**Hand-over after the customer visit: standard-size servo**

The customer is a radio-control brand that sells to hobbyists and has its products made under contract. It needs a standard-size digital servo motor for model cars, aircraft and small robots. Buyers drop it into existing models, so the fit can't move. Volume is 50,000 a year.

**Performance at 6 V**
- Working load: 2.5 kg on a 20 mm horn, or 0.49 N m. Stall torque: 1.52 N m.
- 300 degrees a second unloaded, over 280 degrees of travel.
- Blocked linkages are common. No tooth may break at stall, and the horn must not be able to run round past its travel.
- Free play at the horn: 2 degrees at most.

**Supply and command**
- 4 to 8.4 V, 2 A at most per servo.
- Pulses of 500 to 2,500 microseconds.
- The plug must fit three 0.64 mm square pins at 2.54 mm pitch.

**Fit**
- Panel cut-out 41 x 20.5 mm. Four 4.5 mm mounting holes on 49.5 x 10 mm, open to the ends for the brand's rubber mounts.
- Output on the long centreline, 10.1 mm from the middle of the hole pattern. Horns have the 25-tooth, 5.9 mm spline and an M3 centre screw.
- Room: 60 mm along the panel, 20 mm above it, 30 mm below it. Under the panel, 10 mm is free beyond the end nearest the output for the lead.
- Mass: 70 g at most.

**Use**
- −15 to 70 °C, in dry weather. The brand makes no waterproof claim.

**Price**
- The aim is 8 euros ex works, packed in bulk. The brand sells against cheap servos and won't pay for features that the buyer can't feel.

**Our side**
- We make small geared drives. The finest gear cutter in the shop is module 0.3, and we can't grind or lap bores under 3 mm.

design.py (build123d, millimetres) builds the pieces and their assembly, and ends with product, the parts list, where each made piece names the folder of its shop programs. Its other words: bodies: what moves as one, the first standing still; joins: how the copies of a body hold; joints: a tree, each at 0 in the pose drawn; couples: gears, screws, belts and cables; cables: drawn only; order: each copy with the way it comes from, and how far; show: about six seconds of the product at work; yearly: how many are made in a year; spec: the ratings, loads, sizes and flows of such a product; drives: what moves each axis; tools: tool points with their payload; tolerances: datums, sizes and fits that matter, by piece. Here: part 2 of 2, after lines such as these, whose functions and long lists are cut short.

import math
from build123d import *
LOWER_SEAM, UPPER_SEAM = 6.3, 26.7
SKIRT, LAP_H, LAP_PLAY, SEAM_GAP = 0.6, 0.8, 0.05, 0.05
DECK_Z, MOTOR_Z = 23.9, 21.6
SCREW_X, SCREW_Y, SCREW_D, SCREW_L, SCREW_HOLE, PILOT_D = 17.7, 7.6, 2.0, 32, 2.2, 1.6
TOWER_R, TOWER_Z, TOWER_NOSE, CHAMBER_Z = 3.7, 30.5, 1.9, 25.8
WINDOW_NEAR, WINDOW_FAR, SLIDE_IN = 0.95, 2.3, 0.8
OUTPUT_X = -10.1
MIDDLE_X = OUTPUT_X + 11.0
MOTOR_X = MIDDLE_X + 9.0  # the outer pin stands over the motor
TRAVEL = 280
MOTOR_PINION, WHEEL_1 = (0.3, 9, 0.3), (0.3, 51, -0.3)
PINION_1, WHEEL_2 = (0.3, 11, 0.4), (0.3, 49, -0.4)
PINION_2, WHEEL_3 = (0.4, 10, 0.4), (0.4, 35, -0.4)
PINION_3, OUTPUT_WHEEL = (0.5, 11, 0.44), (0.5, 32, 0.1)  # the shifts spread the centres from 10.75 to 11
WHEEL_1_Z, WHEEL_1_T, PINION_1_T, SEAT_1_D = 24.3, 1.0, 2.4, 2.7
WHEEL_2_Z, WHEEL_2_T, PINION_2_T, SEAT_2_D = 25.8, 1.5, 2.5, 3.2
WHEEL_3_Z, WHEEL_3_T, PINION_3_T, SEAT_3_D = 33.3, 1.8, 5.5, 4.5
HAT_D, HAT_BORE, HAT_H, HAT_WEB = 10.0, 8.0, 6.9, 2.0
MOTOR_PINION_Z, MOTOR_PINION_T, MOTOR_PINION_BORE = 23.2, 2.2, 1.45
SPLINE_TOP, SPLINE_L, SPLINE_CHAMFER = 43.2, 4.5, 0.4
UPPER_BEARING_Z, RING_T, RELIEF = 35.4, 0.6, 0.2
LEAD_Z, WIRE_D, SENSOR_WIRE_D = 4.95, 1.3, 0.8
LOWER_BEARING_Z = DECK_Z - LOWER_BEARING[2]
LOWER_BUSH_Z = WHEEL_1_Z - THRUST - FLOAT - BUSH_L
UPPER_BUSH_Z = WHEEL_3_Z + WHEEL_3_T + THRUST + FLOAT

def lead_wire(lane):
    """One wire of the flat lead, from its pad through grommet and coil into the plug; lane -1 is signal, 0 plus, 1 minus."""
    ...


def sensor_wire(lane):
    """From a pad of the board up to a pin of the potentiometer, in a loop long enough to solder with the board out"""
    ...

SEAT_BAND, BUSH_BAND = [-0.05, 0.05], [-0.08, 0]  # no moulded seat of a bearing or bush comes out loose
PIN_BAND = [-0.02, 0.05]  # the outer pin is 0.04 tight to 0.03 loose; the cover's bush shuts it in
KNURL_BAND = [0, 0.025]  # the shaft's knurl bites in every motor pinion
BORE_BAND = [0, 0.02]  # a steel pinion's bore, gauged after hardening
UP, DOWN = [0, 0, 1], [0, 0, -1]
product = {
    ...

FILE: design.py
    # The output's range is the controller's; the lug meets the stop block 6.5 degrees beyond each end
    "joints": [
        {"name": "output", "type": "hinge", "on": "frame", "moves": "output", "at": [OUTPUT_X, 0, UPPER_BEARING_Z], "axis": [0, 0, 1], "range": [-TRAVEL / 2, TRAVEL / 2]},
        {"name": "third gear", "type": "hinge", "on": "frame", "moves": "third gear", "at": [MIDDLE_X, 0, WHEEL_3_Z], "axis": [0, 0, 1]},
        {"name": "second gear", "type": "hinge", "on": "frame", "moves": "second gear", "at": [MOTOR_X, 0, WHEEL_2_Z + HAT_H], "axis": [0, 0, 1]},
        {"name": "first gear", "type": "hinge", "on": "frame", "moves": "first gear", "at": [MIDDLE_X, 0, WHEEL_1_Z], "axis": [0, 0, 1]},
        {"name": "rotor", "type": "hinge", "on": "frame", "moves": "rotor", "at": [MOTOR_X, 0, MOTOR_Z], "axis": [0, 0, 1]},
    ],
    "couples": [
        {"follows": "third gear", "drive": "output", "ratio": -OUTPUT_WHEEL[1] / PINION_3[1], "between": ["Third pinion-1", "Output gear-1"]},
        {"follows": "second gear", "drive": "third gear", "ratio": -WHEEL_3[1] / PINION_2[1], "between": ["Second pinion-1", "Third wheel-1"]},
        {"follows": "first gear", "drive": "second gear", "ratio": -WHEEL_2[1] / PINION_1[1], "between": ["First pinion-1", "Second wheel-1"]},
        {"follows": "rotor", "drive": "first gear", "ratio": -WHEEL_1[1] / MOTOR_PINION[1], "between": ["Motor pinion-1", "First wheel-1"]},
    ],
    # Four meshes give 257 to 1, and 13,600 rpm / 257 = 318 degrees a second before drag. At stall the controller chops the motor's current
    # at 2 A, which gives 7.8 mN m; 1.52 N m needs 76% from the train, which gives about 78% greased.
    "drives": [{"joint": "output", "by": ["Motor stator-1", "Motor rotor-1"], "rated": 0.49, "peak": 1.52, "speed": 300, "brake": False}],
    "tools": [{"on": "Output gear-1", "at": [OUTPUT_X, 0, SPLINE_TOP], "payload_kg": 2.5}],  # the rated load of a 20 mm horn, set on the bare spline
    # Rails: VBAT, 6 V (4 to 8.4 V) and at most 2 A at stall, from the receiver through the red and brown wires to J1; +3V3, 10 mA, from regulator U2.
    # Motor: the bridge Q1, Q2, Q4, Q5 (over 10 A), switched by controller U1, reaches it through its own two tags, soldered at M1; both lower
    # transistors together brake it. U1's comparator on shunt R11 chops the current at 2 A, so that 8.4 V gives about the torque and stall heat of 6 V.
    # Potentiometer: +3V3, wiper and ground through the three sensor wires to RV1, read by U1. Thermistor R14 lies beside a motor tag, read by U1.
    # U1 keeps commands inside the travel, drops to the rated torque after 2 s of stall, and stops the motor when R14 passes 90 C.
    # Command: the orange wire to J1, read by U1. There is no holding brake, fan or stop button: the supply is cut to stop it.
    "cables": [
        *[{"d": WIRE_D, "finish": colour, "through": lead_wire(lane)} for lane, colour in ((-1, "#f58a1f plastic"), (0, "#d8281c plastic"), (1, "#6b2a1e plastic"))],
        *[{"d": SENSOR_WIRE_D, "finish": colour, "through": sensor_wire(lane)} for lane, colour in ((-1, "red plastic"), (0, "white plastic"), (1, "black plastic"))],
    ],
    "order": [
        {"put": ["Middle case-1"]},
        {"put": ["Pin bush-1", "Outer pin-1"], "from": UP, "travel": 15},
        {"put": ["Lower bearing inner-1", "Lower bearing outer-1"], "from": UP, "travel": 12},
        {"group": "motor", "steps": [{"put": ["Motor stator-1", "Motor rotor-1"]}, {"put": ["Motor pinion-1"], "from": UP, "travel": 6}]},
        {"put": ["@motor"], "from": DOWN, "travel": 30},
        {"put": ["Motor screw-1", "Motor screw-2"], "from": UP, "travel": 15},
        {"group": "gear 1", "steps": [{"put": ["First wheel-1"]}, {"put": ["First pinion-1"], "from": UP, "travel": 5}]},
        {"put": ["@gear 1"], "path": [[-SLIDE_IN, 0, 0], [0, 0, 15]]},
        {"put": ["Middle pin-1"], "from": UP, "travel": 16},
        {"group": "gear 2", "steps": [{"put": ["Second wheel-1"]}, {"put": ["Second pinion-1"], "from": UP, "travel": 6}]},
        {"put": ["@gear 2"], "from": UP, "travel": 14},
        {"put": ["Output gear-1"], "from": UP, "travel": 24},
        {"group": "gear 3", "steps": [{"put": ["Third wheel-1"]}, {"put": ["Third pinion-1"], "from": DOWN, "travel": 6}]},
        {"put": ["@gear 3"], "from": UP, "travel": 18},
        {"group": "cover", "steps": [{"put": ["Top cover-1"]}, {"put": ["Pin bush-2", "Pin bush-3"], "from": DOWN, "travel": 14},
                                     {"put": ["Upper bearing inner-1", "Upper bearing outer-1"], "from": DOWN, "travel": 14}]},
        {"put": ["@cover"], "from": UP, "travel": 20},
        # with the case turned over, the shaft's flat is in view through the potentiometer's bore
        {"put": ["Potentiometer-1", "Potentiometer shaft-1"], "from": DOWN, "travel": 25},
        {"put": ["Potentiometer screw-1", "Potentiometer screw-2"], "from": DOWN, "travel": 25},
        {"put": ["Control board-1"], "from": DOWN, "travel": 10},
        {"put": ["Grommet-1"], "from": DOWN, "travel": 10},
        {"put": ["Bottom cover-1"], "from": DOWN, "travel": 12},
        {"put": [f"Case screw-{k}" for k in (1, 2, 3, 4)], "from": DOWN, "travel": 34},
        {"put": ["Label-1"], "from": [0, -1, 0], "travel": 8},
        {"put": ["Plug housing-1", "Plug contact-1", "Plug contact-2", "Plug contact-3"], "from": UP, "travel": 15},
    ],
    "show": [{"move": {"output": angle}, "seconds": seconds} for angle, seconds in ((TRAVEL / 2, 1.0), (-TRAVEL / 2, 2.0), (TRAVEL / 4, 1.5), (-TRAVEL / 4, 1.0), (0, 0.5))],
    # The seats that set the gear centres, as close as a precision mould holds them, and the pinions' bores
    "tolerances": {
        "Middle case": {"datums": [[SCREW_X - 1.4, SCREW_Y, UPPER_SEAM + LAP_H], [MIDDLE_X, 0, LOWER_BUSH_Z + 1]],
                        "features": [{"at": [OUTPUT_X, 0, LOWER_BEARING_Z + 1], "size": SEAT_BAND, "position": 0.13},
                                     {"at": [MOTOR_X, 0, TOWER_Z - 1], "size": PIN_BAND, "position": 0.12},
                                     {"at": [MIDDLE_X, 0, LOWER_BUSH_Z + 1], "size": BUSH_BAND, "position": 0.11},
                                     {"at": [MOTOR_X, 0, MOTOR_Z + 0.5], "position": 0.12}]},
        "Top cover": {"datums": [[SCREW_X - 1.4, SCREW_Y, UPPER_SEAM + LAP_H], [MIDDLE_X, 0, UPPER_BUSH_Z + 1]],
                      "features": [{"at": [OUTPUT_X, 0, UPPER_BEARING_Z + 1], "size": SEAT_BAND, "position": 0.13},
                                   *({"at": [x, 0, UPPER_BUSH_Z + 1], "size": BUSH_BAND, "position": 0.13} for x in (MIDDLE_X, MOTOR_X))]},
        "Motor pinion": {"features": [{"at": [0, 0, MOTOR_PINION_T / 2], "size": KNURL_BAND}]},
        **{pinion: {"features": [{"at": [0, 0, 1], "size": BORE_BAND}]} for pinion in ("First pinion", "Second pinion", "Third pinion")},
    },
    "spec": {"grams": 61, "volts": 6, "watts": 12, "celsius": [-15, 70], "loads": [{"joint": "output", "newton_metres": 1.52}]},
}
